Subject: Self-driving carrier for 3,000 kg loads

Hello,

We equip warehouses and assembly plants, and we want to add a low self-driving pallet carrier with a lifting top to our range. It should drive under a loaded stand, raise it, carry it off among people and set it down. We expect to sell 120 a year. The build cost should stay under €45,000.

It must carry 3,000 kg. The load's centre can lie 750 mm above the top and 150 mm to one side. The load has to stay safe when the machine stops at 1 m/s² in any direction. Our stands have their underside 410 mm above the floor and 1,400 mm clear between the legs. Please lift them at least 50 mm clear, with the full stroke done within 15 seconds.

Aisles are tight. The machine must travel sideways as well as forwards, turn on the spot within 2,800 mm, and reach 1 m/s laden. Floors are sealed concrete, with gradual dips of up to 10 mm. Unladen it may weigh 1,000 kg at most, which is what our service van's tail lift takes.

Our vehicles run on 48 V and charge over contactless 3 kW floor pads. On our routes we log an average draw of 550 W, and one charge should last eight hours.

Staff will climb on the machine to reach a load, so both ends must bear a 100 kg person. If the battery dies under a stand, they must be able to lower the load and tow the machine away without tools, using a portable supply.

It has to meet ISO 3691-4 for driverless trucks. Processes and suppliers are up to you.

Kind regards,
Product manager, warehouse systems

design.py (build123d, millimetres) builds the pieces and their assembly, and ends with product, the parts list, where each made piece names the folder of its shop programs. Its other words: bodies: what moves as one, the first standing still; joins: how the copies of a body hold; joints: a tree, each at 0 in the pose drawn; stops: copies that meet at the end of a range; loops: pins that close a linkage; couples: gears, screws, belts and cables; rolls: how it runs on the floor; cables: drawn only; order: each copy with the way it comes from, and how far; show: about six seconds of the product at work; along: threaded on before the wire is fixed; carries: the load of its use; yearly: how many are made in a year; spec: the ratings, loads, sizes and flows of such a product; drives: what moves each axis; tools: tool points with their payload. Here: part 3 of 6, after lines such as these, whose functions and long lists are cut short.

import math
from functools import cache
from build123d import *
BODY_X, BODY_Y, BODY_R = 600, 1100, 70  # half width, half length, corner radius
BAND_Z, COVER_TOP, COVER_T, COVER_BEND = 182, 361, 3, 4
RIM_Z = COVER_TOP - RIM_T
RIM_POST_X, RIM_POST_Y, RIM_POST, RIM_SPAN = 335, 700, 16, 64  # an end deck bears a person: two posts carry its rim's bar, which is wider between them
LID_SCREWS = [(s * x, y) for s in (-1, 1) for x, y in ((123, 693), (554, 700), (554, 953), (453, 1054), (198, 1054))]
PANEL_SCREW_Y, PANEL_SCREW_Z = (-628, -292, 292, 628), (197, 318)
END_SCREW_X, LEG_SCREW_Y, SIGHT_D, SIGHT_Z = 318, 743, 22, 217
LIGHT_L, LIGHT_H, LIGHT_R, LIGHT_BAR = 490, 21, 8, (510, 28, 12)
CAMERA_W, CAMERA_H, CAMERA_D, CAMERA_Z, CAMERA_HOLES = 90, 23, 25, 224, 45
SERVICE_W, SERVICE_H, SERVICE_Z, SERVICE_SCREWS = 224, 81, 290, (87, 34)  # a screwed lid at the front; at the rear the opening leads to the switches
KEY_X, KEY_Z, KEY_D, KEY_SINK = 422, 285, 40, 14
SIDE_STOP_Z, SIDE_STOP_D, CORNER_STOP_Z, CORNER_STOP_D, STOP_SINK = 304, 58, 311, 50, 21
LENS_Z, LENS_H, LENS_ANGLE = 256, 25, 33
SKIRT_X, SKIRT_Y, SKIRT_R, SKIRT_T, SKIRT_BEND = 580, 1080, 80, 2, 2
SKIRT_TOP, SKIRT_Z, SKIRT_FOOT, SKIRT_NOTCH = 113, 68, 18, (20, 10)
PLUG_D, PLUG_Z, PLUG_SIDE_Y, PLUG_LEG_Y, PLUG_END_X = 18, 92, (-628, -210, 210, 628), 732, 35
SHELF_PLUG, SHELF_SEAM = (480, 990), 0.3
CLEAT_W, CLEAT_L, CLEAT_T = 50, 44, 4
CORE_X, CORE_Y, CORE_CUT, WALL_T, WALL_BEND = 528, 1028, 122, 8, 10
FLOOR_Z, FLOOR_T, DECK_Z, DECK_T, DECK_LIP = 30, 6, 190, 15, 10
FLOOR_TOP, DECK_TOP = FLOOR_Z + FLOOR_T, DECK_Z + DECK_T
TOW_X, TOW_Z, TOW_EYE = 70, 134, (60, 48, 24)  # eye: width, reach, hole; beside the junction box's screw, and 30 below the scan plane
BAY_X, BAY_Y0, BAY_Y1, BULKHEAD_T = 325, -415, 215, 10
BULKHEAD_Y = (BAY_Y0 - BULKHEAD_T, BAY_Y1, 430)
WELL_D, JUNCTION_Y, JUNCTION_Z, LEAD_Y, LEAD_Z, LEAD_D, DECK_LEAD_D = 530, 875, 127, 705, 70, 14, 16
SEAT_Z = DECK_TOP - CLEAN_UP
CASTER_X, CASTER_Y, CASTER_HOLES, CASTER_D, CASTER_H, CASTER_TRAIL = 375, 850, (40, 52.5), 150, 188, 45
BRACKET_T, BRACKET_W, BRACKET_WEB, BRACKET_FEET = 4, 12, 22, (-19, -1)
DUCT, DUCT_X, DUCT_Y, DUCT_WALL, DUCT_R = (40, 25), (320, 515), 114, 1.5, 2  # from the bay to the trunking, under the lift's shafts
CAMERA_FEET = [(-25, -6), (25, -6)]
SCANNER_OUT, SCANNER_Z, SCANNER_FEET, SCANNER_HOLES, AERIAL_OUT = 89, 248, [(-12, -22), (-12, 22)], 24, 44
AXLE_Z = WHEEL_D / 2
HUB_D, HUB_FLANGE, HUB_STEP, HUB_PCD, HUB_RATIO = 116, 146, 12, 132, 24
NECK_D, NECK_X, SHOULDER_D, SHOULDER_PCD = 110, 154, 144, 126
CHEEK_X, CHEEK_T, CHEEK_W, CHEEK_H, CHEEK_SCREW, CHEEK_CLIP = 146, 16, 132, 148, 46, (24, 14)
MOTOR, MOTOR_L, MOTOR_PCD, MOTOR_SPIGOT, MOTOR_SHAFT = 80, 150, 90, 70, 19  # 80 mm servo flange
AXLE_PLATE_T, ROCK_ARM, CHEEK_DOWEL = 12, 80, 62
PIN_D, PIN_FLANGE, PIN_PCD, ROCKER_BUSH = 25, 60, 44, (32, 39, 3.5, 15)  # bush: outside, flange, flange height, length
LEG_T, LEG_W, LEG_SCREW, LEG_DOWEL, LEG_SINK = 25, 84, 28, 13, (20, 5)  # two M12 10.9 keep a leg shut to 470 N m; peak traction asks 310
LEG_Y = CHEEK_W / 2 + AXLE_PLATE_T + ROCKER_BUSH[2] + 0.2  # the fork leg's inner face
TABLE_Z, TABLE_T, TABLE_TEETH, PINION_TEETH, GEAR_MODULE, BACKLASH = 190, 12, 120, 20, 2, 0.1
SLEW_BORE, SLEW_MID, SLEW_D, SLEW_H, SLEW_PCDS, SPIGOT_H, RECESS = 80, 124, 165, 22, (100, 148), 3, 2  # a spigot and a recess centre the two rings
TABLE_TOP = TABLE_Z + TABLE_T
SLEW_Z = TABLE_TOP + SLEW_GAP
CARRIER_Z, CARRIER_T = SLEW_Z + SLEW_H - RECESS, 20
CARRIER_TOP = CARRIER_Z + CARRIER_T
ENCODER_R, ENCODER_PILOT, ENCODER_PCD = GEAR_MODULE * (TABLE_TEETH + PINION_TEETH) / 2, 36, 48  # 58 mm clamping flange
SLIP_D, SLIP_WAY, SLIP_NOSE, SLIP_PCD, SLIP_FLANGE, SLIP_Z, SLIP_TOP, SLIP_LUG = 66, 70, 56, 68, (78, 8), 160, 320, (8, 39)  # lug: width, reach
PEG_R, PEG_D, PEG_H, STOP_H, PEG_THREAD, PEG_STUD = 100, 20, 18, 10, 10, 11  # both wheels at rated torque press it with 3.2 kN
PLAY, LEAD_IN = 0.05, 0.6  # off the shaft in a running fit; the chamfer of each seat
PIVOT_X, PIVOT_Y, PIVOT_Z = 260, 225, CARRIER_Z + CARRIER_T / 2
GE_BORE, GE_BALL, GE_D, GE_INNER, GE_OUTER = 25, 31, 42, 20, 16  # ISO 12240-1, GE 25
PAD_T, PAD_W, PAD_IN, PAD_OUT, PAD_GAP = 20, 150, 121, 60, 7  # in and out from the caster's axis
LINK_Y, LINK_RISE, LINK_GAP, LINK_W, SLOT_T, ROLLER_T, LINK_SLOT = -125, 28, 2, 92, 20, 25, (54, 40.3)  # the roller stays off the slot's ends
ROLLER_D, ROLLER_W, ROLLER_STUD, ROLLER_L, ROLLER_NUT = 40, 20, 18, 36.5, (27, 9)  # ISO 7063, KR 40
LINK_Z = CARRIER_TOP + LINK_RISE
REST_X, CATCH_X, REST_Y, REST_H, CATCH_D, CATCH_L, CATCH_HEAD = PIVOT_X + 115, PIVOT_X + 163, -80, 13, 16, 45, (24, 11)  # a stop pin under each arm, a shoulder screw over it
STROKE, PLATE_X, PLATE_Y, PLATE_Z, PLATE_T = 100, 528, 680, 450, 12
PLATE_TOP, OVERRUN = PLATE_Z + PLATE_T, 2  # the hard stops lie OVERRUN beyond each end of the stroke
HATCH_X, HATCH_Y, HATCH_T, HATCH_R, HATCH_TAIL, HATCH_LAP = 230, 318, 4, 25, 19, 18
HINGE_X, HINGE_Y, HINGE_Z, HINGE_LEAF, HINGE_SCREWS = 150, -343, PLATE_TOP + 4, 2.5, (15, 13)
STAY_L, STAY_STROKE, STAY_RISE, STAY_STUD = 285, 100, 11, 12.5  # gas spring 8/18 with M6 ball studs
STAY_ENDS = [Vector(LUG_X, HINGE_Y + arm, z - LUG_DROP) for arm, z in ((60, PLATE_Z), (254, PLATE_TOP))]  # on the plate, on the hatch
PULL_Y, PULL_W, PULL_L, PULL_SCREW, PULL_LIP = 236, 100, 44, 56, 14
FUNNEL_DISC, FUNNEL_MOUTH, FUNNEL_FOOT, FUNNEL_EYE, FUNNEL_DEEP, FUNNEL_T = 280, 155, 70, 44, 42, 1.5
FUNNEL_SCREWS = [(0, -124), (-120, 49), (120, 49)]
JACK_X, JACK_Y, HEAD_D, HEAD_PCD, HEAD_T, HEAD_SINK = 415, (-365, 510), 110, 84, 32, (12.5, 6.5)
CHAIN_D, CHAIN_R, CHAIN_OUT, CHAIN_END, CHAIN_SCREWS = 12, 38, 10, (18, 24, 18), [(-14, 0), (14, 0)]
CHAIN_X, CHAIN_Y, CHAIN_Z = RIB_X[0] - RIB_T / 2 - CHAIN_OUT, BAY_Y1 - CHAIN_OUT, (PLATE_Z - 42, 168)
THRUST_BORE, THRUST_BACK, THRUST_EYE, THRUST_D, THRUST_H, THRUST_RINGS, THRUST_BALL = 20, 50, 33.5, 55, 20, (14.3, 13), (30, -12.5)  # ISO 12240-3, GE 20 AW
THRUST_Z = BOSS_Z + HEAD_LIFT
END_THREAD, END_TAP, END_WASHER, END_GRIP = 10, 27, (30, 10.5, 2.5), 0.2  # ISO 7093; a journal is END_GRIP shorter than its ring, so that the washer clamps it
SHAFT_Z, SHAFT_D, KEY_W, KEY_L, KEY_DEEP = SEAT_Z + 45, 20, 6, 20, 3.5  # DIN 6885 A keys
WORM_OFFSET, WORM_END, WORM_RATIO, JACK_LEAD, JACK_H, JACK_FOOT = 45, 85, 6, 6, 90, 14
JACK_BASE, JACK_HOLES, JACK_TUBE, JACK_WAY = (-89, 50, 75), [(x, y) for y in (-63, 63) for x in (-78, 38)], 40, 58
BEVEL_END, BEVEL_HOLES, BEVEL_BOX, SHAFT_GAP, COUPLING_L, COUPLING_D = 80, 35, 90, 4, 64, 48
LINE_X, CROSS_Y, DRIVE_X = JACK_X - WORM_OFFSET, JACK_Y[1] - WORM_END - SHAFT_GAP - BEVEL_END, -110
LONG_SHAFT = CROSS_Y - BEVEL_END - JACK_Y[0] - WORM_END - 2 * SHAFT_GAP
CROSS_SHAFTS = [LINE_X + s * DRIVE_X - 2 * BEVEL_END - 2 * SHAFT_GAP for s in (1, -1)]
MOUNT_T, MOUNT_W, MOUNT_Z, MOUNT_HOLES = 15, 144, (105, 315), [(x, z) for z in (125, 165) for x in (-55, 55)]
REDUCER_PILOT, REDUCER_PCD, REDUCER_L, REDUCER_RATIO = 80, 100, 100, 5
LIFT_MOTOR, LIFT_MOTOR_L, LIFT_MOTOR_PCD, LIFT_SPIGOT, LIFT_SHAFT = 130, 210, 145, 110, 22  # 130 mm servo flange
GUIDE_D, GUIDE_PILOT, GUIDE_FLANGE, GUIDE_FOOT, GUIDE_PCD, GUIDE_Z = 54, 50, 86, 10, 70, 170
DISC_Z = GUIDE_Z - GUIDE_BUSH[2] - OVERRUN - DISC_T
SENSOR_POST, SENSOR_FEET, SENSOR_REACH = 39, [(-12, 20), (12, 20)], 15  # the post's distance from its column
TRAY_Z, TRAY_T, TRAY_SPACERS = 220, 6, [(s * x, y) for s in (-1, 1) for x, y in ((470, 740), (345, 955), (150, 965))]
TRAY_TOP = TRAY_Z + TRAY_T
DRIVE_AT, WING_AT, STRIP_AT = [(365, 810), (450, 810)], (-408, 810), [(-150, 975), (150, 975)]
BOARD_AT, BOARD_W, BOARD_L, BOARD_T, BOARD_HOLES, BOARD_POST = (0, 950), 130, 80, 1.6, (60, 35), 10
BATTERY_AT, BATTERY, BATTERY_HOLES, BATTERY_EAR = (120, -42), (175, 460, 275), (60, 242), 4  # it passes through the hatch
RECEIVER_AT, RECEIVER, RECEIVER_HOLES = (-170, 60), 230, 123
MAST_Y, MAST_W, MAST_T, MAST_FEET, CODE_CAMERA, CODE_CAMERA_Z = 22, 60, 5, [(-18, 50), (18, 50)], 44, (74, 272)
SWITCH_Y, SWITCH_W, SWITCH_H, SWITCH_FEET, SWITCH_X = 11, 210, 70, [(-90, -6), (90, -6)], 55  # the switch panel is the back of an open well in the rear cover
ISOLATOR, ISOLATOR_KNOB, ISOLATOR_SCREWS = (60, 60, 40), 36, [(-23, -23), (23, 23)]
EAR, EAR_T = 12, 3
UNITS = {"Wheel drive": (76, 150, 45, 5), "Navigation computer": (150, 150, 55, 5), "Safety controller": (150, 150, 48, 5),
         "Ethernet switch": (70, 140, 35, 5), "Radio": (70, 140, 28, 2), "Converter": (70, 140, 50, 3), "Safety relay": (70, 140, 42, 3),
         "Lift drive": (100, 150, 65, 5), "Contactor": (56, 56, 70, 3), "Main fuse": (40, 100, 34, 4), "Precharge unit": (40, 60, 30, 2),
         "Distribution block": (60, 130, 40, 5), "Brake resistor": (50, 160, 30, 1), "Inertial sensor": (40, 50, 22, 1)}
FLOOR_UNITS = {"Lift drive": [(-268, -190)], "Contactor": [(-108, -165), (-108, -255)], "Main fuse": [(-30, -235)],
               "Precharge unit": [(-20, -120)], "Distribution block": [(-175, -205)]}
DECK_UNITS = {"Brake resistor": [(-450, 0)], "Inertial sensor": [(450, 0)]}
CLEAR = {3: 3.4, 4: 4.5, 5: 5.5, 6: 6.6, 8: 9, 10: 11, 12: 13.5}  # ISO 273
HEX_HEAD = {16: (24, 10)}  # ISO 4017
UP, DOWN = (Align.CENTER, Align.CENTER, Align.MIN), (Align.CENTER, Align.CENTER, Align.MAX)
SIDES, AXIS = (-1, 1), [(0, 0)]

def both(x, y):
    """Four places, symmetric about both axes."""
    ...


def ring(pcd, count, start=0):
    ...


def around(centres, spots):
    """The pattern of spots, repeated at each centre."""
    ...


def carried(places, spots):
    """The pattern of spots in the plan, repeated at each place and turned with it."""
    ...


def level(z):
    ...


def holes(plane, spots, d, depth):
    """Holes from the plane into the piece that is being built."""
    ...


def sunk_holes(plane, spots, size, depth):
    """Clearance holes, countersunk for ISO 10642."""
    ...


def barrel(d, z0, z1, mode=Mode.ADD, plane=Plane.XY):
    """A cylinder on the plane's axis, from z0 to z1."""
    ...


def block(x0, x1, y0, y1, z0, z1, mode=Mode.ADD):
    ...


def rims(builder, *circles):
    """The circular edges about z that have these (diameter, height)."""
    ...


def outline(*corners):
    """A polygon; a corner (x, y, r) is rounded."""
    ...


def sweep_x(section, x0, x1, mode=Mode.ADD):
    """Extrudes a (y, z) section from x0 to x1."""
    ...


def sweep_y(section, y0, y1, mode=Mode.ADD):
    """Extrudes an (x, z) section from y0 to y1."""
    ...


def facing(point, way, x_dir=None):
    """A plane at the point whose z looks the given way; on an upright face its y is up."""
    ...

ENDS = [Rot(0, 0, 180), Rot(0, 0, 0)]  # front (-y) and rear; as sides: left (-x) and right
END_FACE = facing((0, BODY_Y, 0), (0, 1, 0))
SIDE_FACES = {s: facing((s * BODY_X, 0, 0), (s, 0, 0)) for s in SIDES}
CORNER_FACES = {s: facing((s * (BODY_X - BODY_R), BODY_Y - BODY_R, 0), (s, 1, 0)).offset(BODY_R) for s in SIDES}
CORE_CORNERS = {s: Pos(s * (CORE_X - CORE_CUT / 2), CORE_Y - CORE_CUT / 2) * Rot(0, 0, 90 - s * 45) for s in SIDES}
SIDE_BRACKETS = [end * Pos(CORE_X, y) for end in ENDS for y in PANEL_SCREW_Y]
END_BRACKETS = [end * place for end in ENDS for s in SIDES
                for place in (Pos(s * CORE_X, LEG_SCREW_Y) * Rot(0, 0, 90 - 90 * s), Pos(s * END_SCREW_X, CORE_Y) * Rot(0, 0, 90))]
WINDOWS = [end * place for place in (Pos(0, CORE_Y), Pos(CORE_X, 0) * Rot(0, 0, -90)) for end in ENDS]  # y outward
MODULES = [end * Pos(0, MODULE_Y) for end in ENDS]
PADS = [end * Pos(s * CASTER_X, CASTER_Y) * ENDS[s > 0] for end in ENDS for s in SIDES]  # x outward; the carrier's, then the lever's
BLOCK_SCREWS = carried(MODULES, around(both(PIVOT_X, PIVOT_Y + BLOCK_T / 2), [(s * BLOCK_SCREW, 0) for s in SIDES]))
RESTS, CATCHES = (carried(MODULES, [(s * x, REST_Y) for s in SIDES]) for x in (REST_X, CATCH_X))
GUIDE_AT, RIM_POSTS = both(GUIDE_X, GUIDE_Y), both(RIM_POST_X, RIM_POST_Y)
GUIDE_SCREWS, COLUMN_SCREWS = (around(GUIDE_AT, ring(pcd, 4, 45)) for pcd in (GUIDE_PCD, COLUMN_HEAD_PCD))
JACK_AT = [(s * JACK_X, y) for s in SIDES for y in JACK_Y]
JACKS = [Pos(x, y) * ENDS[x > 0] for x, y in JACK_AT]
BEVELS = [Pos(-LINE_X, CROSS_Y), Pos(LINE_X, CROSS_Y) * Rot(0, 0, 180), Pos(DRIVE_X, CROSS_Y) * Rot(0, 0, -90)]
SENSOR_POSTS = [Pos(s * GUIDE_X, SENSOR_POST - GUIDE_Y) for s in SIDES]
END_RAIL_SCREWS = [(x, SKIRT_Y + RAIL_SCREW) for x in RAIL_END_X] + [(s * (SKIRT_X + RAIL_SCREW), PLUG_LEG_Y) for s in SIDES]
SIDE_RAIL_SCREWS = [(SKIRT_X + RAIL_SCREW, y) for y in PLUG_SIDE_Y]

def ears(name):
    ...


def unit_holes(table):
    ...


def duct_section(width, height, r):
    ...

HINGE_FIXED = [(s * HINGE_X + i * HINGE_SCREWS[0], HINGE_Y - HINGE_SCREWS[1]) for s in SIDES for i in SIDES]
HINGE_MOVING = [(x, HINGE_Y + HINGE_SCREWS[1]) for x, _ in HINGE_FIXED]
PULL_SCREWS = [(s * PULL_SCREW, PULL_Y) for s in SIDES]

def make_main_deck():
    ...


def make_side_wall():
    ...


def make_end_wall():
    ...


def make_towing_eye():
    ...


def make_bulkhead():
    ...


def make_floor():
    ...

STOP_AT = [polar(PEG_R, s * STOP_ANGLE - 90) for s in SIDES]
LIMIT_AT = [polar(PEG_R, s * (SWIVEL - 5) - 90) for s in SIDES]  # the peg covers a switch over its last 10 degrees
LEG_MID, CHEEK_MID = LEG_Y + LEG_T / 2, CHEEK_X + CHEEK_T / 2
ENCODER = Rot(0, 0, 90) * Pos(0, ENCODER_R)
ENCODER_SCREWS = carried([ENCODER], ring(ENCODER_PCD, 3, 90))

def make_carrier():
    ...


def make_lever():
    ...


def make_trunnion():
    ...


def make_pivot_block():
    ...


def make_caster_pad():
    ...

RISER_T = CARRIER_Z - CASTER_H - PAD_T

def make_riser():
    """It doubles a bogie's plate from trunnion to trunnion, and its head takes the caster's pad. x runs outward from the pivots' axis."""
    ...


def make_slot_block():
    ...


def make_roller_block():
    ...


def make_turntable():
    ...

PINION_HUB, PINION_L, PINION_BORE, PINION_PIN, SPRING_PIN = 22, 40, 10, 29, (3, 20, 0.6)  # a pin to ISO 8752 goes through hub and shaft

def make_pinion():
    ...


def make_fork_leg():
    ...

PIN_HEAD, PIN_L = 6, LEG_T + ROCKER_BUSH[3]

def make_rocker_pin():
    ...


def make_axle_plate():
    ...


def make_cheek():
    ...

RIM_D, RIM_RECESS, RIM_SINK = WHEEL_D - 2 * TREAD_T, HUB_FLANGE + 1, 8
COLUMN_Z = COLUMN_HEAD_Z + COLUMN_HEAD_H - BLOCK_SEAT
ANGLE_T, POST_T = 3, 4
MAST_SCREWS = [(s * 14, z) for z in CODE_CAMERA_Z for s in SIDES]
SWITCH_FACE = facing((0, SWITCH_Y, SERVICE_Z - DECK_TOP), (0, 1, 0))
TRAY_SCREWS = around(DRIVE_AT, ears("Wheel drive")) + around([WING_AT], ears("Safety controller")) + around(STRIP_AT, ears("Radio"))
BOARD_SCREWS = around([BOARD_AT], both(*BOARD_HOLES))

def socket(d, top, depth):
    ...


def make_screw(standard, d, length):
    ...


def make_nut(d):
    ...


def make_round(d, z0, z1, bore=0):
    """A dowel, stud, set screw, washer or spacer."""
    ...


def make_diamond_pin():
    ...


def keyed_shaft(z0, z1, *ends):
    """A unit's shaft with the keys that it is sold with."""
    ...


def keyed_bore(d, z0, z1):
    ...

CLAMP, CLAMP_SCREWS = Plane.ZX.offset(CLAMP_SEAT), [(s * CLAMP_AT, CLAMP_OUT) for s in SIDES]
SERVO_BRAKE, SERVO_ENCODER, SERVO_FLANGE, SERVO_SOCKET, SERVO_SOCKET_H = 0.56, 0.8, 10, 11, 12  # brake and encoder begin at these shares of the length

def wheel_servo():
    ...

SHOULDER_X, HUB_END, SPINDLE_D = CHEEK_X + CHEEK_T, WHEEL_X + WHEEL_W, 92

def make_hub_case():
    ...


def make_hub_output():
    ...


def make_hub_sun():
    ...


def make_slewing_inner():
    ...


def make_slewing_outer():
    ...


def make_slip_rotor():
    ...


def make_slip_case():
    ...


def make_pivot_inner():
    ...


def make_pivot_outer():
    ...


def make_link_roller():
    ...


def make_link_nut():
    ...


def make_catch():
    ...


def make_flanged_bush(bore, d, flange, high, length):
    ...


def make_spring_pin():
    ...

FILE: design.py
def make_duct(size, length):
    with BuildPart() as duct:  # along y, standing on z = 0; its lid's seam is left undrawn
        sweep_y(duct_section(*size, DUCT_R), -length / 2, length / 2)
        sweep_y(Pos(0, DUCT_WALL) * duct_section(size[0] - 2 * DUCT_WALL, size[1] - 2 * DUCT_WALL, DUCT_R - 1), -length, length, Mode.SUBTRACT)
    return duct.part


def make_chain_end():
    with BuildPart() as end:  # the lead is tied into its channel
        Box(*CHAIN_END, align=UP)
        Box(2 * CHAIN_END[0], 12, EAR_T, align=UP)
        block(-4, 4, -CHAIN_END[1], CHAIN_END[1], CHAIN_OUT - 4, CHAIN_END[2], Mode.SUBTRACT)
        holes(level(EAR_T), CHAIN_SCREWS, CLEAR[4], EAR_T)
    return end.part


ENCODER_H = 45


def make_swivel_encoder():
    with BuildPart() as encoder:
        barrel(58, 0, ENCODER_H)
        barrel(ENCODER_PILOT - PLAY, -10, 0)
        barrel(PINION_BORE + PLAY, -10, 20, Mode.SUBTRACT)
        holes(level(11), ring(ENCODER_PCD, 3, 90), 4, 11)
    return encoder.part


def make_encoder_shaft():
    with BuildPart() as shaft:  # 10 x 20 beyond the pilot, with a cross hole
        barrel(PINION_BORE - 0.02, -30, 19.5)
        holes(facing((0, PINION_BORE / 2, TABLE_Z + PINION_PIN - CARRIER_TOP), (0, 1, 0)), AXIS, SPRING_PIN[0], PINION_BORE)
    return shaft.part


def make_stop_pin(height):
    with BuildPart() as pin:
        barrel(PEG_D, 0, height)
        barrel(PEG_THREAD, -PEG_STUD, 0)
        socket(PEG_THREAD, height, 5)
    return pin.part


SWITCH_TAIL, LIMIT_REACH, HATCH_REACH = 25, CARRIER_T + 1, PLATE_T - 1


def make_proximity_switch(reach):
    with BuildPart() as switch:  # z = 0 is its lock nut's seat
        barrel(12, -reach, SWITCH_TAIL)
        with BuildSketch():
            RegularPolygon(8.5, 6, major_radius=False)
        extrude(amount=4)
    return switch.part


CASTER_PLATE_T, CASTER_RACE, CASTER_AXLE, CASTER_TRACK, CASTER_W = 10, 168, 25, 9, 50


def make_caster_plate():
    with BuildPart() as plate:
        with BuildSketch(level(CASTER_H)):
            RectangleRounded(110, 140, 8)
        extrude(amount=-CASTER_PLATE_T)
        barrel(100, CASTER_RACE, CASTER_H - CASTER_PLATE_T)
        barrel(60 + PLAY, CASTER_RACE, CASTER_H - 8, Mode.SUBTRACT)
        holes(level(CASTER_H), both(*CASTER_HOLES), CLEAR[12], CASTER_PLATE_T)
    return plate.part


def make_caster_fork():
    z = CASTER_D / 2
    with BuildPart() as fork:
        barrel(96, CASTER_D + 6, CASTER_RACE)
        barrel(60, CASTER_RACE, CASTER_H - 9)
        sweep_x(outline((-40, CASTER_D + 6), (CASTER_TRAIL - 24, z - 26, 12), (CASTER_TRAIL + 28, z - 26, 20), (44, CASTER_D + 6)), 0.3 - CASTER_TRACK, CASTER_TRACK - 0.3)
        barrel(CASTER_AXLE + PLAY, -20, 20, Mode.SUBTRACT, facing((0, CASTER_TRAIL, z), (1, 0, 0)))
    return fork.part


def make_caster_wheels():
    with BuildPart() as wheels:
        for s in SIDES:
            barrel(CASTER_D, *sorted((s * CASTER_TRACK, s * (CASTER_TRACK + CASTER_W))))
        fillet(wheels.edges().filter_by(GeomType.CIRCLE), 4)
        for s in SIDES:
            barrel(CASTER_D - 40, *sorted((s * (CASTER_TRACK + CASTER_W - 10), s * CASTER_D)), Mode.SUBTRACT)
        barrel(CASTER_AXLE, 2 - CASTER_TRACK - CASTER_W, CASTER_TRACK + CASTER_W - 2)
    return wheels.part


SHAFT_H, SPINDLE_END, SPINDLE_BLOCK = SHAFT_Z - SEAT_Z, -18, 14
WORM = facing((-WORM_OFFSET, 0, SHAFT_H), (0, 1, 0))


def make_jack_housing():
    with BuildPart() as housing:
        block(*JACK_BASE[:2], -JACK_BASE[2], JACK_BASE[2], 0, JACK_FOOT)
        barrel(96, 0, JACK_H)
        barrel(56, -52, 52, plane=WORM)
        for side, depth, mode in ((JACK_TUBE, 8, Mode.ADD), (JACK_TUBE - 5, 5, Mode.SUBTRACT)):  # a square tube protects the screw and keeps it from turning
            with BuildSketch():
                RectangleRounded(side, side, 3)
            extrude(amount=SPINDLE_END - STROKE - depth, mode=mode)
        barrel(30.4, 0, JACK_H, Mode.SUBTRACT)
        barrel(46 + PLAY, 10, 80.1, Mode.SUBTRACT)
        barrel(70, 32, 58, Mode.SUBTRACT)
        barrel(28, -28, 28, Mode.SUBTRACT, WORM)
        barrel(SHAFT_D + PLAY, -60, 60, Mode.SUBTRACT, WORM)
        holes(level(JACK_FOOT), JACK_HOLES, CLEAR[10], JACK_FOOT)
    return housing.part


def make_jack_wheel():
    with BuildPart() as wheel:  # the bronze worm wheel is the screw's nut
        barrel(46, 10, 80)
        barrel(64, 34, 56)
        barrel(30.1, 10, 80, Mode.SUBTRACT)
    return wheel.part


def make_jack_worm():
    with BuildPart() as worm:
        keyed_shaft(-WORM_END, WORM_END, -WORM_END, WORM_END)
        barrel(25, -27.9, 27.9)
    return worm.part


SPINDLE_SHOULDER = THRUST_Z - SEAT_Z
SPINDLE_TOP = SPINDLE_SHOULDER + THRUST_RINGS[0] - END_GRIP


def make_jack_screw():
    with BuildPart() as screw:
        with BuildSketch(level(SPINDLE_END)):
            RectangleRounded(JACK_TUBE - 5.4, JACK_TUBE - 5.4, 4)
        extrude(amount=SPINDLE_BLOCK)
        barrel(30, SPINDLE_END, SPINDLE_SHOULDER)
        barrel(THRUST_BORE - 0.02, SPINDLE_SHOULDER, SPINDLE_TOP)
        chamfer(rims(screw, (THRUST_BORE - 0.02, SPINDLE_TOP)), LEAD_IN)
        holes(level(SPINDLE_TOP), AXIS, END_THREAD, END_TAP)
    return screw.part


BEVEL_THROUGH, BEVEL_BRANCH = facing((0, 0, SHAFT_H), (0, 1, 0)), facing((0, 0, SHAFT_H), (1, 0, 0))


def make_bevel_housing():
    with BuildPart() as housing:  # a cube that stands on either face: turned over, it runs the other way
        Box(BEVEL_BOX, BEVEL_BOX, BEVEL_BOX, align=UP)
        fillet(housing.edges().filter_by(Axis.Z), 6)
        barrel(54, -48, 48, plane=BEVEL_THROUGH)
        barrel(54, 0, 48, plane=BEVEL_BRANCH)
        block(-28, 28, -28, 28, SHAFT_H - 28, SHAFT_H + 28, Mode.SUBTRACT)
        barrel(SHAFT_D + PLAY, -60, 60, Mode.SUBTRACT, BEVEL_THROUGH)
        barrel(SHAFT_D + PLAY, 0, 60, Mode.SUBTRACT, BEVEL_BRANCH)
        holes(level(BEVEL_BOX), both(BEVEL_HOLES, BEVEL_HOLES), CLEAR[8], BEVEL_BOX)
    return housing.part


def mitre_wheel():
    with Locations((0, 0, 14)):
        Cone(13.3, 27.2, 13.9, align=UP)


def make_bevel_through():
    with BuildPart() as shaft:
        keyed_shaft(-BEVEL_END, BEVEL_END, -BEVEL_END, BEVEL_END)
        mitre_wheel()
    return shaft.part


def make_bevel_branch():
    with BuildPart() as shaft:
        keyed_shaft(14, BEVEL_END, BEVEL_END)
        mitre_wheel()
    return shaft.part


REDUCER_Y = BAY_Y1 - MOUNT_T
REDUCER_END = CROSS_Y - BEVEL_END - SHAFT_GAP - REDUCER_Y


def make_reducer_case():
    with BuildPart() as case:
        barrel(115, -REDUCER_L, 0)
        block(-LIFT_MOTOR / 2, LIFT_MOTOR / 2, -LIFT_MOTOR / 2, LIFT_MOTOR / 2, -REDUCER_L, 24 - REDUCER_L)
        barrel(REDUCER_PILOT, 0, 6)
        barrel(LIFT_SPIGOT + PLAY, -REDUCER_L, 4 - REDUCER_L, Mode.SUBTRACT)
        barrel(38 + PLAY, -REDUCER_L, -36, Mode.SUBTRACT)
        barrel(62, -36, -24.9, Mode.SUBTRACT)
        barrel(SHAFT_D + PLAY, -30, 6, Mode.SUBTRACT)
        holes(Plane.XY, ring(REDUCER_PCD, 4, 45), 8, 20)
        holes(level(20 - REDUCER_L), ring(LIFT_MOTOR_PCD, 4, 45), 8, 20)
    return case.part


def make_reducer_output():
    with BuildPart() as output:
        keyed_shaft(-25, REDUCER_END, REDUCER_END)
        barrel(60, -35, -25)
        barrel(18.2, -35, -28, Mode.SUBTRACT)
    return output.part


def make_reducer_sun():
    with BuildPart() as sun:
        barrel(38, 5 - REDUCER_L, -48)
        barrel(18, -48, -28.5)
        keyed_bore(LIFT_SHAFT, -REDUCER_L, 45 - REDUCER_L)
    return sun.part


def hinge_leaf(side, z):
    """One leaf with its knuckles; z is the leaf's underside, from the pin."""
    axis = Plane.YZ
    with BuildPart() as leaf:
        block(-25, 25, side * 4.2, side * 20, z, z + HINGE_LEAF)
        for x0, x1 in ([(-25, -10), (10, 25)] if side < 0 else [(-9.8, 9.8)]):
            barrel(7.6, x0, x1, plane=axis)
            block(x0, x1, 0, side * 4.2, z, z + HINGE_LEAF)
        if side < 0:
            barrel(3, -25, 25, plane=axis)
        else:
            barrel(3 + PLAY, -25, 25, Mode.SUBTRACT, axis)
        sunk_holes(level(z + HINGE_LEAF), [(i * HINGE_SCREWS[0], side * HINGE_SCREWS[1]) for i in SIDES], 3, HINGE_LEAF)
    return leaf.part


STAY_AXIS, STAY_END, STAY_TUBE = facing((0, 0, STAY_RISE), (1, 0, 0)), 20, 142
STAY_GUIDE = STAY_END + STAY_TUBE - 10  # where the piston ends its stroke


def make_stay_stud():
    with BuildPart() as stud:
        with BuildSketch():
            RegularPolygon(4, 6, major_radius=False)
        extrude(amount=4)
        barrel(5.4, 0, STAY_RISE)
        barrel(6, -STAY_STUD, 0)
        with Locations((0, 0, STAY_RISE)):
            Sphere(5)
    return stud.part


def ball_socket():
    barrel(16, STAY_RISE - 3, STAY_RISE + 7)
    barrel(9.6, 6, STAY_END, plane=STAY_AXIS)
    with Locations((0, 0, STAY_RISE)):
        Sphere(5 + PLAY, mode=Mode.SUBTRACT)


def make_stay_tube():
    with BuildPart() as tube:
        ball_socket()
        barrel(18, STAY_END, STAY_END + STAY_TUBE, plane=STAY_AXIS)
        barrel(15, STAY_GUIDE - STAY_STROKE - 8, STAY_GUIDE, Mode.SUBTRACT, STAY_AXIS)
        barrel(8 + PLAY, STAY_GUIDE, STAY_L, Mode.SUBTRACT, STAY_AXIS)
    return tube.part


def make_stay_rod():
    with BuildPart() as rod:
        ball_socket()
        barrel(8, STAY_END, STAY_L - STAY_GUIDE, plane=STAY_AXIS)
        barrel(15 - PLAY, STAY_L - STAY_GUIDE, STAY_L - STAY_GUIDE + 8, plane=STAY_AXIS)
    return rod.part


def make_flush_pull():
    x, y = PULL_W / 2, PULL_L / 2
    with BuildPart() as pull:  # the pocket runs on under the face, and the fingers hook under that lip
        block(-x - 12, x + 12, -y - PULL_LIP - 4, y + 12, 0, HINGE_LEAF)
        block(1 - x, x - 1, 1 - y - PULL_LIP, y - 1, -20, 0)
        block(3 - x, x - 3, 3 - y - PULL_LIP, y - 3, -18, 0, Mode.SUBTRACT)
        block(3 - x, x - 3, 3 - y, y - 3, 0, HINGE_LEAF, Mode.SUBTRACT)
        sunk_holes(level(HINGE_LEAF), [(s * PULL_SCREW, 0) for s in SIDES], 3, HINGE_LEAF)
    return pull.part


BUTTON_L = 30


def make_button_body():
    with BuildPart() as body:
        barrel(29.5, 0, 7)
        barrel(22, -14, 0)
        barrel(20, -BUTTON_L, -14)
        barrel(18 + PLAY, -6, 7, Mode.SUBTRACT)
    return body.part


def make_stop_head():
    with BuildPart() as head:
        barrel(40, 14, 30)
        fillet(rims(head, (40, 30)), 7)
        barrel(18, 0, 14)
    return head.part


def make_start_head():
    with BuildPart() as head:
        barrel(36, 8, 11)
        barrel(18, -5, 8)
    return head.part


def make_release_key():
    with BuildPart() as key:
        barrel(18, -5, 9)
        block(-1.5, 1.5, -11, 11, 9, 30)
    return key.part


def make_rescue_socket():
    with BuildPart() as inlet:
        barrel(29.5, 0, 14)
        barrel(22, -14, 0)
        barrel(20, -BUTTON_L, -14)
        holes(level(14), ring(12, 4), 5, 12)
    return inlet.part


def make_isolator():
    with BuildPart() as isolator:  # z = 0 lies against the panel's back
        Box(*ISOLATOR, align=DOWN)
        fillet(isolator.edges().filter_by(Axis.Z), 4)
        holes(Plane.XY, AXIS, 14 + PLAY, 15)
        holes(Plane.XY, ISOLATOR_SCREWS, 4, 10)
    return isolator.part

def make_isolator_knob():
    with BuildPart() as knob:
        barrel(14, -14.9, 1)
        barrel(ISOLATOR_KNOB, 1, 12)
        block(-5, 5, 2 - ISOLATOR_KNOB / 2, ISOLATOR_KNOB / 2 - 2, 12, 32)
        holes(facing((5, 0, 22), (1, 0, 0)), AXIS, 7, 10)  # for a padlock
    return knob.part


def make_hole_plug():
    with BuildPart() as plug:
        barrel(PLUG_D + 4, 0, 1)
        barrel(PLUG_D - 0.1, -SKIRT_T, 0)
        with Locations((0, 0, -SKIRT_T)):
            Cone(PLUG_D / 2 - 1, PLUG_D / 2 + 0.4, 5, align=DOWN)
        barrel(PLUG_D - 3, -10, 0, Mode.SUBTRACT)
    return plug.part


def make_bushing(d, grip):
    """Guards cables from the edge of a hole."""
    with BuildPart() as bushing:
        barrel(d + 4, 0, 1.5)
        barrel(d - 0.1, -grip, 0)
        with Locations((0, 0, -grip)):
            Cone(d / 2 - 0.8, d / 2 + 0.4, 3, align=DOWN)
        barrel(d - 3, -grip - 3, 1.5, Mode.SUBTRACT)
    return bushing.part


def make_light_bar():
    with BuildPart() as bar:
        Box(*LIGHT_BAR, align=DOWN)
    return bar.part


def make_corner_lamp():
    with BuildPart() as lamp:
        Box(30, 22, 8, align=DOWN)
    return lamp.part


def make_depth_camera():
    with BuildPart() as camera:
        with BuildSketch():
            SlotOverall(CAMERA_W, CAMERA_H)
        extrude(amount=CAMERA_D)
        holes(level(CAMERA_D), [(-21, 0)], 6, 0.6)
        holes(level(CAMERA_D), [(11, 0), (22, 0)], 8, 0.6)
        holes(level(7), [(s * CAMERA_HOLES / 2, 0) for s in SIDES], 3, 7)
    return camera.part


def make_code_camera():
    half = CODE_CAMERA / 2
    with BuildPart() as camera:
        Box(CODE_CAMERA, CODE_CAMERA, CODE_CAMERA)
        barrel(32, half, half + 12)
        holes(facing((0, half, 0), (0, 1, 0)), [(x, 0) for x, _ in MAST_SCREWS[:2]], 4, 8)
    return camera.part


def make_scanner():
    with BuildPart() as scanner:  # hangs by its base; the scan plane is 172 above the floor
        barrel(80, -52, 0)
        with Locations((0, 0, -52)):
            Cone(24, 37, 33, align=DOWN)
        holes(Plane.XY, [(0, s * SCANNER_HOLES) for s in SIDES], 5, 14)
    return scanner.part


def make_sounder():
    with BuildPart() as sounder:
        barrel(64, -32, 0)
        holes(Plane.XY, [(0, s * SCANNER_HOLES) for s in SIDES], 5, 14)
    return sounder.part


def make_aerial():
    with BuildPart() as aerial:
        barrel(12, -75, 0)
        barrel(8, 0, 10)
    return aerial.part


JUNCTION, JUNCTION_RISE, JUNCTION_FOOT = (36, 36, 22), 35, 8


def make_junction_box():
    with BuildPart() as box:  # it stands above its foot, out of a caster's sweep
        with Locations((0, JUNCTION_RISE)):
            Box(*JUNCTION, align=DOWN)
        block(-10, 10, -10, JUNCTION_RISE, -JUNCTION_FOOT, 0)
        holes(Plane.XY, AXIS, 8, JUNCTION_FOOT)
    return box.part


SOCKET_H = 8


def socket_at(name, number):
    """Where a cased unit's socket opens, counted from its -y end."""
    width, length, height, count = UNITS[name]
    return 0, (number - (count - 1) / 2) * length / (count + 0.3), height + SOCKET_H


@cache
def make_unit(name):
    width, length, height, count = UNITS[name]
    with BuildPart() as unit:
        Box(width, length, height, align=UP)
        fillet(unit.edges().filter_by(Axis.Z), 3)
        Box(width - 10, length + 2 * EAR, EAR_T, align=UP)
        with Locations(*[socket_at(name, i) for i in range(count)]):
            Box(min(30, width - 10), 14, SOCKET_H, align=DOWN)
        if width > 70:  # cooling ribs
            with Locations(*[(s * x, 0, height) for s in SIDES for x in range(22, width // 2 - 4, 9)]):
                Box(4, length, 16, mode=Mode.SUBTRACT)
        holes(level(EAR_T), ears(name), CLEAR[4], EAR_T)
    return unit.part


BATTERY_PLUGS, BATTERY_PLUG_Z = (172, -95, -150, -35), 130  # charging, plus, minus, data


def make_battery():
    w, length, h = BATTERY
    with BuildPart() as battery:
        Box(w, length, h, align=UP)
        fillet(battery.edges().filter_by(Axis.Z), 6)
        Box(w - 20, 2 * BATTERY_HOLES[1] + 24, BATTERY_EAR, align=UP)
        with Locations(*[(-w / 2, y, BATTERY_PLUG_Z) for y in BATTERY_PLUGS]):
            Box(24, 44, 24)
        for s in SIDES:  # lifting lugs
            block(-20, 20, s * (length / 2 - 30), s * (length / 2 - 24), h, h + 26)
            holes(facing((0, s * (length / 2 - 24), h + 12), (0, s, 0)), AXIS, 16, 6)
        holes(level(BATTERY_EAR), both(*BATTERY_HOLES), CLEAR[6], BATTERY_EAR)
    return battery.part


RECEIVER_H = 50


def make_receiver():
    with BuildPart() as receiver:
        with BuildSketch(level(-FLOOR_T)):
            RectangleRounded(RECEIVER, RECEIVER, 10)
        extrude(amount=FLOOR_T + RECEIVER_H)
        Box(2 * RECEIVER_HOLES + 14, 2 * RECEIVER_HOLES + 14, EAR_T, align=UP)
        holes(level(EAR_T), both(RECEIVER_HOLES, RECEIVER_HOLES), CLEAR[4], EAR_T)
    return receiver.part


def make_standoff():
    with BuildPart() as standoff:
        with BuildSketch():
            RegularPolygon(2.75, 6, major_radius=False)
        extrude(amount=BOARD_POST)
        barrel(3, -5, 0)
        barrel(3, 3, BOARD_POST, Mode.SUBTRACT)
    return standoff.part


# ---- Where the copies stand
def on(plane, *spots, out=0):
    """Places at the spots of a plane, moved out along its normal."""
    return [Location(plane) * Pos(x, y, out) for x, y in spots or [(0, 0)]]


def each(parents, places):
    return [parent * place for parent in parents for place in places]


UNDER = Rot(180, 0, 0)
HALVES = [Rot(0, 0, 0), Rot(0, 0, 180)]
HUBS = each(each(MODULES, HALVES), on(facing((0, 0, AXLE_Z), (1, 0, 0))))  # z outward along the axle
PIVOTS = each(each(MODULES, HALVES), on(facing((0, 0, AXLE_Z), (0, 1, 0))))  # z outward along the rocker's axis
TRUNNIONS = each(MODULES, [Location(facing((s * PIVOT_X, t * PIVOT_Y, PIVOT_Z), (0, t, 0))) for s in SIDES for t in SIDES])  # z outward; the carrier's two, then the lever's
LINKS, ENCODERS = each(MODULES, on(facing((0, LINK_Y - LINK_GAP / 2, LINK_Z), (0, 1, 0)))), each(MODULES, [ENCODER])  # a link's z runs from lever to carrier
RISERS = each(MODULES, [Pos(-PIVOT_X, 0, CARRIER_Z) * Rot(0, 180, 0), Pos(PIVOT_X, 0, CARRIER_Z - RISER_T)])  # the carrier's is turned over
CASTERS, GUIDES = on(Plane.XY, *carried(PADS, AXIS)), on(Plane.XY, *GUIDE_AT)
FACES = each(ENDS, on(END_FACE)) + each(ENDS, on(SIDE_FACES[1]))  # front, rear, left, right
DRIVE_LINE = Location(facing((DRIVE_X, REDUCER_Y, SHAFT_Z), (0, 1, 0)))
LIFT_FLANGE = DRIVE_LINE * Pos(0, 0, -REDUCER_L) * Rot(0, 0, -90)  # the motor's sockets look to the left
STOP_CUPS = each(ENDS, [on(CORNER_FACES[s], (0, CORNER_STOP_Z))[0] for s in SIDES]) + each(FACES[2:], [Pos(0, SIDE_STOP_Z)])
KEY_CUPS = each(FACES[:2], [Pos(-KEY_X, KEY_Z)])
BUTTONS = each(STOP_CUPS, [Pos(0, 0, -STOP_SINK)]) + each(KEY_CUPS, [Pos(0, 0, -KEY_SINK)])
CORNERS = each(ENDS, [Pos(0, 0, DECK_TOP) * corner for corner in CORE_CORNERS.values()])  # sounder and scanner at each end
CORNER_TOP = Pos(0, 0, SCANNER_Z - DECK_TOP)
SWITCH_PANEL = WINDOWS[1] * Pos(0, 0, DECK_TOP)
ISOLATOR_AT, RELEASE_AT, RESCUE_AT = each([SWITCH_PANEL], on(SWITCH_FACE, (0, 0), (SWITCH_X, 0), (-SWITCH_X, 0)))
LENSES = each(ENDS, on(CORNER_FACES[-1], (0, LENS_Z)))
THRUSTS, COLUMNS = on(level(THRUST_Z), *JACK_AT), on(level(COLUMN_Z), *GUIDE_AT)  # z = 0 is each journal's shoulder
JOURNAL_ENDS = each(THRUSTS, [Pos(0, 0, THRUST_RINGS[0])]) + each(COLUMNS, [Pos(0, 0, GE_INNER)])
CHAIN_ENDS = on(facing((CHAIN_X + CHAIN_OUT, CHAIN_Y, CHAIN_Z[0]), (-1, 0, 0))) + on(facing((CHAIN_X - 2 * CHAIN_R, BAY_Y1, CHAIN_Z[1]), (0, -1, 0)))  # on the plate, on the frame
HINGES = on(level(HINGE_Z), *[(s * HINGE_X, HINGE_Y) for s in SIDES])
HATCH_TOP = PLATE_TOP + HATCH_T
STAY_SHUT = STAY_ENDS[1] - STAY_ENDS[0]
STAYS = [Location(Plane(end, STAY_SHUT * -s, (1, 0, 0))) for end, s in zip(STAY_ENDS, SIDES)]  # x runs toward the other end
# The right bevel box is turned over: its line runs against the left one, as the jacks there face the other way.
THROUGHS = [box * Pos(0, 0, SEAT_Z) * Location(BEVEL_THROUGH) * Rot(0, 180 * (b == 1), 0) for b, box in enumerate(BEVELS)]
WELD_NUTS = each(SIDE_BRACKETS, on(facing((BODY_X - COVER_T - BRACKET_T - CORE_X, 0, 0), (-1, 0, 0)), *[(0, z) for z in PANEL_SCREW_Z]))


def skirt_places(x, y, z, end, legs, side):
    """Places on the faces of a box: at each end (end face, then both legs), then along each side."""
    ends = on(facing((0, y, 0), (0, 1, 0)), *[(u, z) for u in end]) + [on(facing((s * x, 0, 0), (s, 0, 0)), (s * legs, z))[0] for s in SIDES]
    return each(ENDS, ends) + each(ENDS, on(facing((x, 0, 0), (1, 0, 0)), *[(u, z) for u in side]) if side else [])


CLEATS = skirt_places(CORE_X, CORE_Y, PLUG_Z, (-PLUG_END_X, PLUG_END_X), PLUG_LEG_Y, PLUG_SIDE_Y)
PLUGS = skirt_places(SKIRT_X, SKIRT_Y, PLUG_Z, (-PLUG_END_X, PLUG_END_X), PLUG_LEG_Y, PLUG_SIDE_Y) + each(ENDS, on(level(SKIRT_TOP), SHELF_PLUG))
JUNCTIONS = skirt_places(CORE_X, CORE_Y, JUNCTION_Z, (0,), JUNCTION_Y, ())
WALL_LEADS = skirt_places(CORE_X, CORE_Y, LEAD_Z, (0,), LEAD_Y, ())
COVER_SCREWS = [p for z in PANEL_SCREW_Z for p in skirt_places(BODY_X, BODY_Y, z, (-END_SCREW_X, END_SCREW_X), LEG_SCREW_Y, ())]
LINES = {s: Location(facing((s * LINE_X, 0, SHAFT_Z), (0, 1, 0))) for s in SIDES}  # z runs along y
CROSS_LINE = Location(facing((0, CROSS_Y, SHAFT_Z), (1, 0, 0)))  # z runs along x
LONG_MID = JACK_Y[0] + WORM_END + SHAFT_GAP + LONG_SHAFT / 2
CROSS_MID = [(DRIVE_X + s * LINE_X) / 2 for s in SIDES]
SHAFTS = [(LINES[s] * Pos(0, 0, LONG_MID), LONG_SHAFT) for s in SIDES] + [(CROSS_LINE * Pos(0, 0, x), length) for x, length in zip(CROSS_MID, CROSS_SHAFTS)]
COUPLINGS = ([place * Pos(0, 0, s * (length + SHAFT_GAP) / 2) for place, length in SHAFTS for s in SIDES]
             + [LINES[s] * Pos(0, 0, CROSS_Y + BEVEL_END + SHAFT_GAP / 2) for s in SIDES] + [DRIVE_LINE * Pos(0, 0, REDUCER_END + SHAFT_GAP / 2)])
CODE_CAMERAS = [Pos(0, 0, CODE_CAMERA_Z[0]) * Rot(0, 180, 0), Pos(0, 0, CODE_CAMERA_Z[1])]
ON_SEAT, ON_TRAY = [Pos(0, 0, SEAT_Z)], [Pos(0, 0, TRAY_TOP)]
FRONT, REAR = (end * ON_TRAY[0] for end in ENDS)
PLACED = {"Wheel drive": each([FRONT, REAR], on(Plane.XY, *DRIVE_AT)), "Navigation computer": [FRONT * Pos(*WING_AT)], "Safety controller": [REAR * Pos(*WING_AT)],
          "Ethernet switch": [FRONT * Pos(*STRIP_AT[0])], "Radio": [FRONT * Pos(*STRIP_AT[1])], "Safety relay": [REAR * Pos(*STRIP_AT[0])], "Converter": [REAR * Pos(*STRIP_AT[1])],
          **{name: on(level(FLOOR_TOP), *spots) for name, spots in FLOOR_UNITS.items()}, **{name: on(level(DECK_TOP), *spots) for name, spots in DECK_UNITS.items()}}

# Screws: standard, thread, length, and the places of their heads. All threads of the running gear and the lift, plain nuts too, get threadlocker.
SCREWS = {
    "Pivot screw": ("ISO4762", 12, 45, on(level(PIVOT_Z), *BLOCK_SCREWS)),
    "Hub screw": ("ISO4762", 8, 25, each(HUBS, [p * UNDER for p in on(level(CHEEK_X), *ring(SHOULDER_PCD, 6, 30))])),
    "Wheel motor screw": ("ISO4762", 6, 20, each(HUBS, [p * UNDER for p in on(level(NECK_X - SERVO_FLANGE), *ring(MOTOR_PCD, 4, 45))])),
    "Wheel screw": ("ISO4762", 6, 50, each(HUBS, on(level(HUB_END - RIM_SINK), *ring(HUB_PCD, 8)))),
    "Cheek screw": ("ISO4762", 8, 25, each(PIVOTS, on(level(CHEEK_W / 2 + AXLE_PLATE_T), *both(CHEEK_MID, CHEEK_SCREW)))),
    "Pin screw": ("ISO4762", 6, 20, each(PIVOTS, on(level(LEG_Y + LEG_T + PIN_HEAD), *ring(PIN_PCD, 3, 90)))),
    "Leg screw": ("ISO4762", 12, 30, each(MODULES, on(level(TABLE_TOP - LEG_SINK[1]), *both(LEG_SCREW, LEG_MID)))),
    "Slip ring screw": ("ISO4762", 4, 20, each(MODULES, [p * UNDER for p in on(level(TABLE_Z), *ring(SLIP_PCD, 4, 45))])),
    "Inner ring screw": ("ISO4762", 6, 30, each(MODULES, [p * UNDER for p in on(level(TABLE_Z), *ring(SLEW_PCDS[0], 8, 22.5))])),
    "Outer ring screw": ("ISO4762", 6, 30, each(MODULES, on(level(CARRIER_TOP), *ring(SLEW_PCDS[1], 8, 22.5)))),
    "Encoder screw": ("ISO4762", 4, 30, each(MODULES, [p * UNDER for p in on(level(CARRIER_Z), *ENCODER_SCREWS)])),
    "Jack screw": ("ISO4762", 10, 25, each(JACKS, on(level(SEAT_Z + JACK_FOOT), *JACK_HOLES))),
    "Bevel box screw": ("ISO4762", 8, 100, each(BEVELS, on(level(SEAT_Z + BEVEL_BOX), *both(BEVEL_HOLES, BEVEL_HOLES)))),
    "Coupling screw": ("ISO4762", 5, 20, each(COUPLINGS, on(CLAMP, *CLAMP_SCREWS))),
    "Reducer screw": ("ISO4762", 8, 30, each([DRIVE_LINE], on(level(MOUNT_T), *ring(REDUCER_PCD, 4, 45)))),
    "Lift motor screw": ("ISO4762", 8, 25, each([DRIVE_LINE], [p * UNDER for p in on(level(-REDUCER_L - SERVO_FLANGE), *ring(LIFT_MOTOR_PCD, 4, 45))])),
    "Motor plate screw": ("ISO4762", 10, 25, each([DRIVE_LINE], [p * UNDER for p in on(Plane.XY, *around([(0, -SHAFT_Z)], MOUNT_HOLES))])),
    "Guide screw": ("ISO4762", 6, 20, on(level(SEAT_Z + GUIDE_FOOT), *GUIDE_SCREWS)),
    "Disc screw": ("ISO4762", END_THREAD, 30, each(GUIDES, [Pos(0, 0, DISC_Z) * UNDER])),
    "Journal screw": ("ISO4762", END_THREAD, 25, each(JOURNAL_ENDS, [Pos(0, 0, END_WASHER[2])])),
    "Column screw": ("ISO4762", 6, 30, on(level(PLATE_TOP - HEAD_SINK[1]), *COLUMN_SCREWS)),
    "Head screw": ("ISO4762", 6, 45, on(level(PLATE_TOP - HEAD_SINK[1]), *around(JACK_AT, ring(HEAD_PCD, 8, 22.5)))),
    "Chain screw": ("ISO4762", 4, 12, each(CHAIN_ENDS, on(level(EAR_T), *CHAIN_SCREWS))),
    "Plate hinge screw": ("ISO10642", 3, 12, on(level(PLATE_TOP + HINGE_LEAF), *HINGE_FIXED)),
    "Hatch screw": ("ISO10642", 3, 6, on(level(HATCH_TOP + HINGE_LEAF), *HINGE_MOVING, *PULL_SCREWS)),
    "Funnel screw": ("ISO7380", 4, 6, on(level(HATCH_TOP + FUNNEL_T), *FUNNEL_SCREWS)),
    "Bracket screw": ("ISO4762", 6, 16, each(SIDE_BRACKETS + END_BRACKETS, on(level(DECK_TOP + BRACKET_T), *[(x, 0) for x in BRACKET_FEET]))
                      + each(CORNERS, on(level(BRACKET_T), *SCANNER_FEET)) + each(WINDOWS, on(level(DECK_TOP + ANGLE_T), *CAMERA_FEET))),
    "Camera screw": ("ISO4762", 3, 6, each(FACES, [p * UNDER for p in on(level(-CAMERA_D - ANGLE_T), *[(s * CAMERA_HOLES / 2, CAMERA_Z) for s in SIDES])])),
    "Scanner screw": ("ISO4762", 5, 16, each(CORNERS, [CORNER_TOP * p for p in on(level(BRACKET_T), *[(SCANNER_OUT, s * SCANNER_HOLES) for s in SIDES])])),
    "Switch panel screw": ("ISO4762", 6, 16, each([SWITCH_PANEL], on(level(ANGLE_T), *SWITCH_FEET))),
    "Isolator screw": ("ISO4762", 4, 10, each([ISOLATOR_AT], on(Plane.XY, *ISOLATOR_SCREWS))),
    "Post screw": ("ISO10642", 4, 10, each(SENSOR_POSTS, [p * UNDER for p in on(level(FLOOR_Z), *SENSOR_FEET)])),
    "Mast screw": ("ISO4762", 4, 10, on(level(FLOOR_TOP + MAST_T), *MAST_FEET)),
    "Code camera screw": ("ISO4762", 4, 10, [on(facing((x, MAST_Y + MAST_T, z), (0, 1, 0)))[0] for x, z in MAST_SCREWS]),
    "Floor unit screw": ("ISO4762", 4, 8, on(level(FLOOR_TOP + EAR_T), *unit_holes(FLOOR_UNITS), *around([RECEIVER_AT], both(RECEIVER_HOLES, RECEIVER_HOLES)))
                         + on(level(DECK_TOP + EAR_T), *unit_holes(DECK_UNITS))),
    "Tray unit screw": ("ISO4762", 4, 8, each([FRONT, REAR], on(level(EAR_T), *TRAY_SCREWS))),
    "Board screw": ("ISO4762", 3, 6, each([FRONT, REAR], on(level(BOARD_POST + BOARD_T), *BOARD_SCREWS))),
    "Tray screw": ("ISO10642", 6, 35, each([FRONT, REAR], on(Plane.XY, *TRAY_SPACERS))),
    "Battery screw": ("ISO4762", 6, 10, on(level(FLOOR_TOP + BATTERY_EAR), *around([BATTERY_AT], both(*BATTERY_HOLES)))),
    "Junction screw": ("ISO4762", 8, 16, JUNCTIONS),
    "Cleat screw": ("ISO4762", 6, 12, each(CLEATS, [Pos(0, 0, CLEAT_T)])),
    "Rail screw": ("ISO4762", 5, 8, each(ENDS, on(level(SKIRT_Z + SKIRT_T), *END_RAIL_SCREWS)) + each(ENDS, on(level(SKIRT_Z + SKIRT_T), *SIDE_RAIL_SCREWS))),
    "Panel screw": ("ISO7380", 8, 16, each(FACES[2:], on(Plane.XY, *[(y, z) for y in PANEL_SCREW_Y for z in PANEL_SCREW_Z]))),
    "Cover screw": ("ISO7380", 4, 8, COVER_SCREWS),
    "Service screw": ("ISO10642", 3, 6, each(FACES[:1], on(Plane.XY, *around([(0, SERVICE_Z)], both(*SERVICE_SCREWS))))),
    "Rim post": ("ISO4017", RIM_POST, 140, on(level(RIM_Z - HEX_HEAD[RIM_POST][1]), *RIM_POSTS)),  # run up against the rim, and locked
    "Deck screw": ("ISO10642", 3, 12, each(ENDS, on(level(COVER_TOP), *LID_SCREWS))),
}


def at(places, part, shift=(0, 0, 0)):
    """A copy of the part at each place."""
    return [part.moved(place * Pos(*shift)) for place in places]


def screws(name):
    standard, d, length, places = SCREWS[name]
    return at(places, make_screw(standard, d, length))


def units(name):
    return at(PLACED[name], make_unit(name))


if __name__ == "__main__":
    HERE = [Pos()]
    assembly = Compound(children=[
        *at(HERE, make_main_deck(), (0, 0, DECK_Z)),  # Main deck
        *at(HERE, make_floor(), (0, 0, FLOOR_Z)),  # Floor
        *at(each(ENDS, on(facing((CORE_X - WALL_T, 0, 0), (1, 0, 0)))), make_side_wall()),  # Side wall
        *at(ENDS, make_end_wall()),  # End wall
        *at(ENDS, make_towing_eye(), (TOW_X, CORE_Y, TOW_Z)),  # Towing eye
        *at([Location(Plane.XZ.offset(-y - BULKHEAD_T)) for y in BULKHEAD_Y], make_bulkhead()),  # Bulkhead
        *at(CASTERS, make_caster_plate()),  # Caster plate
        *at(CASTERS, make_caster_fork()),  # Caster fork
        *at(each(CASTERS, on(facing((0, CASTER_TRAIL, CASTER_D / 2), (1, 0, 0)))), make_caster_wheels()),  # Caster wheels
        *at(each(CASTERS, on(level(CASTER_H + PAD_T), *both(*CASTER_HOLES))), make_round(12, -45, 0)),  # Caster stud
        *at(each(CASTERS, [p * UNDER for p in on(level(CASTER_H - CASTER_PLATE_T), *both(*CASTER_HOLES))]), make_nut(12)),  # Caster nut
        *at(MODULES, make_carrier(), (0, 0, CARRIER_Z)),  # Carrier
        *at(MODULES, make_lever(), (0, 0, CARRIER_Z)),  # Lever
        *at(PADS, make_caster_pad(), (0, 0, CASTER_H)),  # Caster pad
        *at(RISERS, make_riser()),  # Riser
        *at(TRUNNIONS, make_trunnion()),  # Trunnion
        *at(TRUNNIONS + COLUMNS, make_pivot_inner()),  # Pivot bearing inner ring
        *at(TRUNNIONS + COLUMNS, make_pivot_outer()),  # Pivot bearing outer ring
        *at(TRUNNIONS, make_pivot_block()),  # Pivot block
        *at(LINKS, make_slot_block(), (0, 0, LINK_GAP)),  # Slot block
        *at(LINKS, make_roller_block(), (0, 0, -ROLLER_T)),  # Roller block
        *at(LINKS, make_link_roller()),  # Link roller
        *at(LINKS, make_link_nut(), (0, 0, -ROLLER_T - ROLLER_NUT[1])),  # Link nut
        *at(on(level(DECK_TOP), *RESTS), make_stop_pin(REST_H)),  # Bogie stop
        *at(on(level(DECK_TOP), *CATCHES), make_catch()),  # Bogie catch
        *at(MODULES, make_slewing_outer(), (0, 0, SLEW_Z)),  # Slewing outer ring
        *at(MODULES, make_slewing_inner(), (0, 0, SLEW_Z)),  # Slewing inner ring
        *at(MODULES, make_slip_case()),  # Slip ring case
        *at(MODULES, make_slip_rotor()),  # Slip ring rotor
        *at(ENCODERS, make_swivel_encoder(), (0, 0, CARRIER_TOP)),  # Swivel encoder
        *at(ENCODERS, make_encoder_shaft(), (0, 0, CARRIER_TOP)),  # Encoder shaft
        *at(ENCODERS, make_pinion(), (0, 0, TABLE_Z)),  # Pinion
        *at(each(ENCODERS, on(facing((0, 0, TABLE_Z + PINION_PIN), (0, 1, 0)))), make_spring_pin()),  # Pinion pin
        *at(each(MODULES, [p * UNDER for p in on(level(CARRIER_Z), *STOP_AT)]), make_stop_pin(STOP_H)),  # Swivel stop
        *at(each(MODULES, on(level(CARRIER_TOP), *LIMIT_AT)), make_proximity_switch(LIMIT_REACH)),  # Swivel switch
        *at(MODULES, make_turntable(), (0, 0, TABLE_Z)),  # Turntable
        *at(MODULES, make_stop_pin(PEG_H), (0, -PEG_R, TABLE_TOP)),  # Swivel peg
        *at(PIVOTS, make_fork_leg(), (0, 0, LEG_Y)),  # Fork leg
        *at(each(MODULES, HALVES), make_round(6, 0, 20), (LEG_DOWEL, LEG_MID, TABLE_Z - 10)),  # Leg dowel
        *at(each(MODULES, HALVES), make_diamond_pin(), (-LEG_DOWEL, LEG_MID, TABLE_Z)),  # Leg diamond pin
        *at(PIVOTS, make_rocker_pin(), (0, 0, LEG_Y + LEG_T)),  # Rocker pin
        *at(PIVOTS, make_flanged_bush(PIN_D, *ROCKER_BUSH), (0, 0, CHEEK_W / 2 + AXLE_PLATE_T)),  # Rocker bush

        *at(PIVOTS, make_axle_plate(), (0, 0, CHEEK_W / 2)),  # Axle plate
        *at(each(PIVOTS, on(level(CHEEK_W / 2), *[(s * CHEEK_MID, CHEEK_DOWEL) for s in SIDES])), make_round(6, 0, 20), (0, 0, -10)),  # Cheek dowel
        *at(HUBS, make_cheek(), (0, 0, CHEEK_X)),  # Cheek
        *at(HUBS, make_hub_case()),  # Hub gearbox
        *at(HUBS, make_hub_output()),  # Hub gearbox flange
        *at(HUBS, make_hub_sun()),  # Hub gearbox sun
        *at(HUBS, wheel_servo()[0], (0, 0, NECK_X)),  # Wheel motor stator
        *at(HUBS, wheel_servo()[1], (0, 0, NECK_X)),  # Wheel motor rotor
        *at(HUBS, wheel_servo()[2], (0, 0, NECK_X)),  # Wheel motor brake
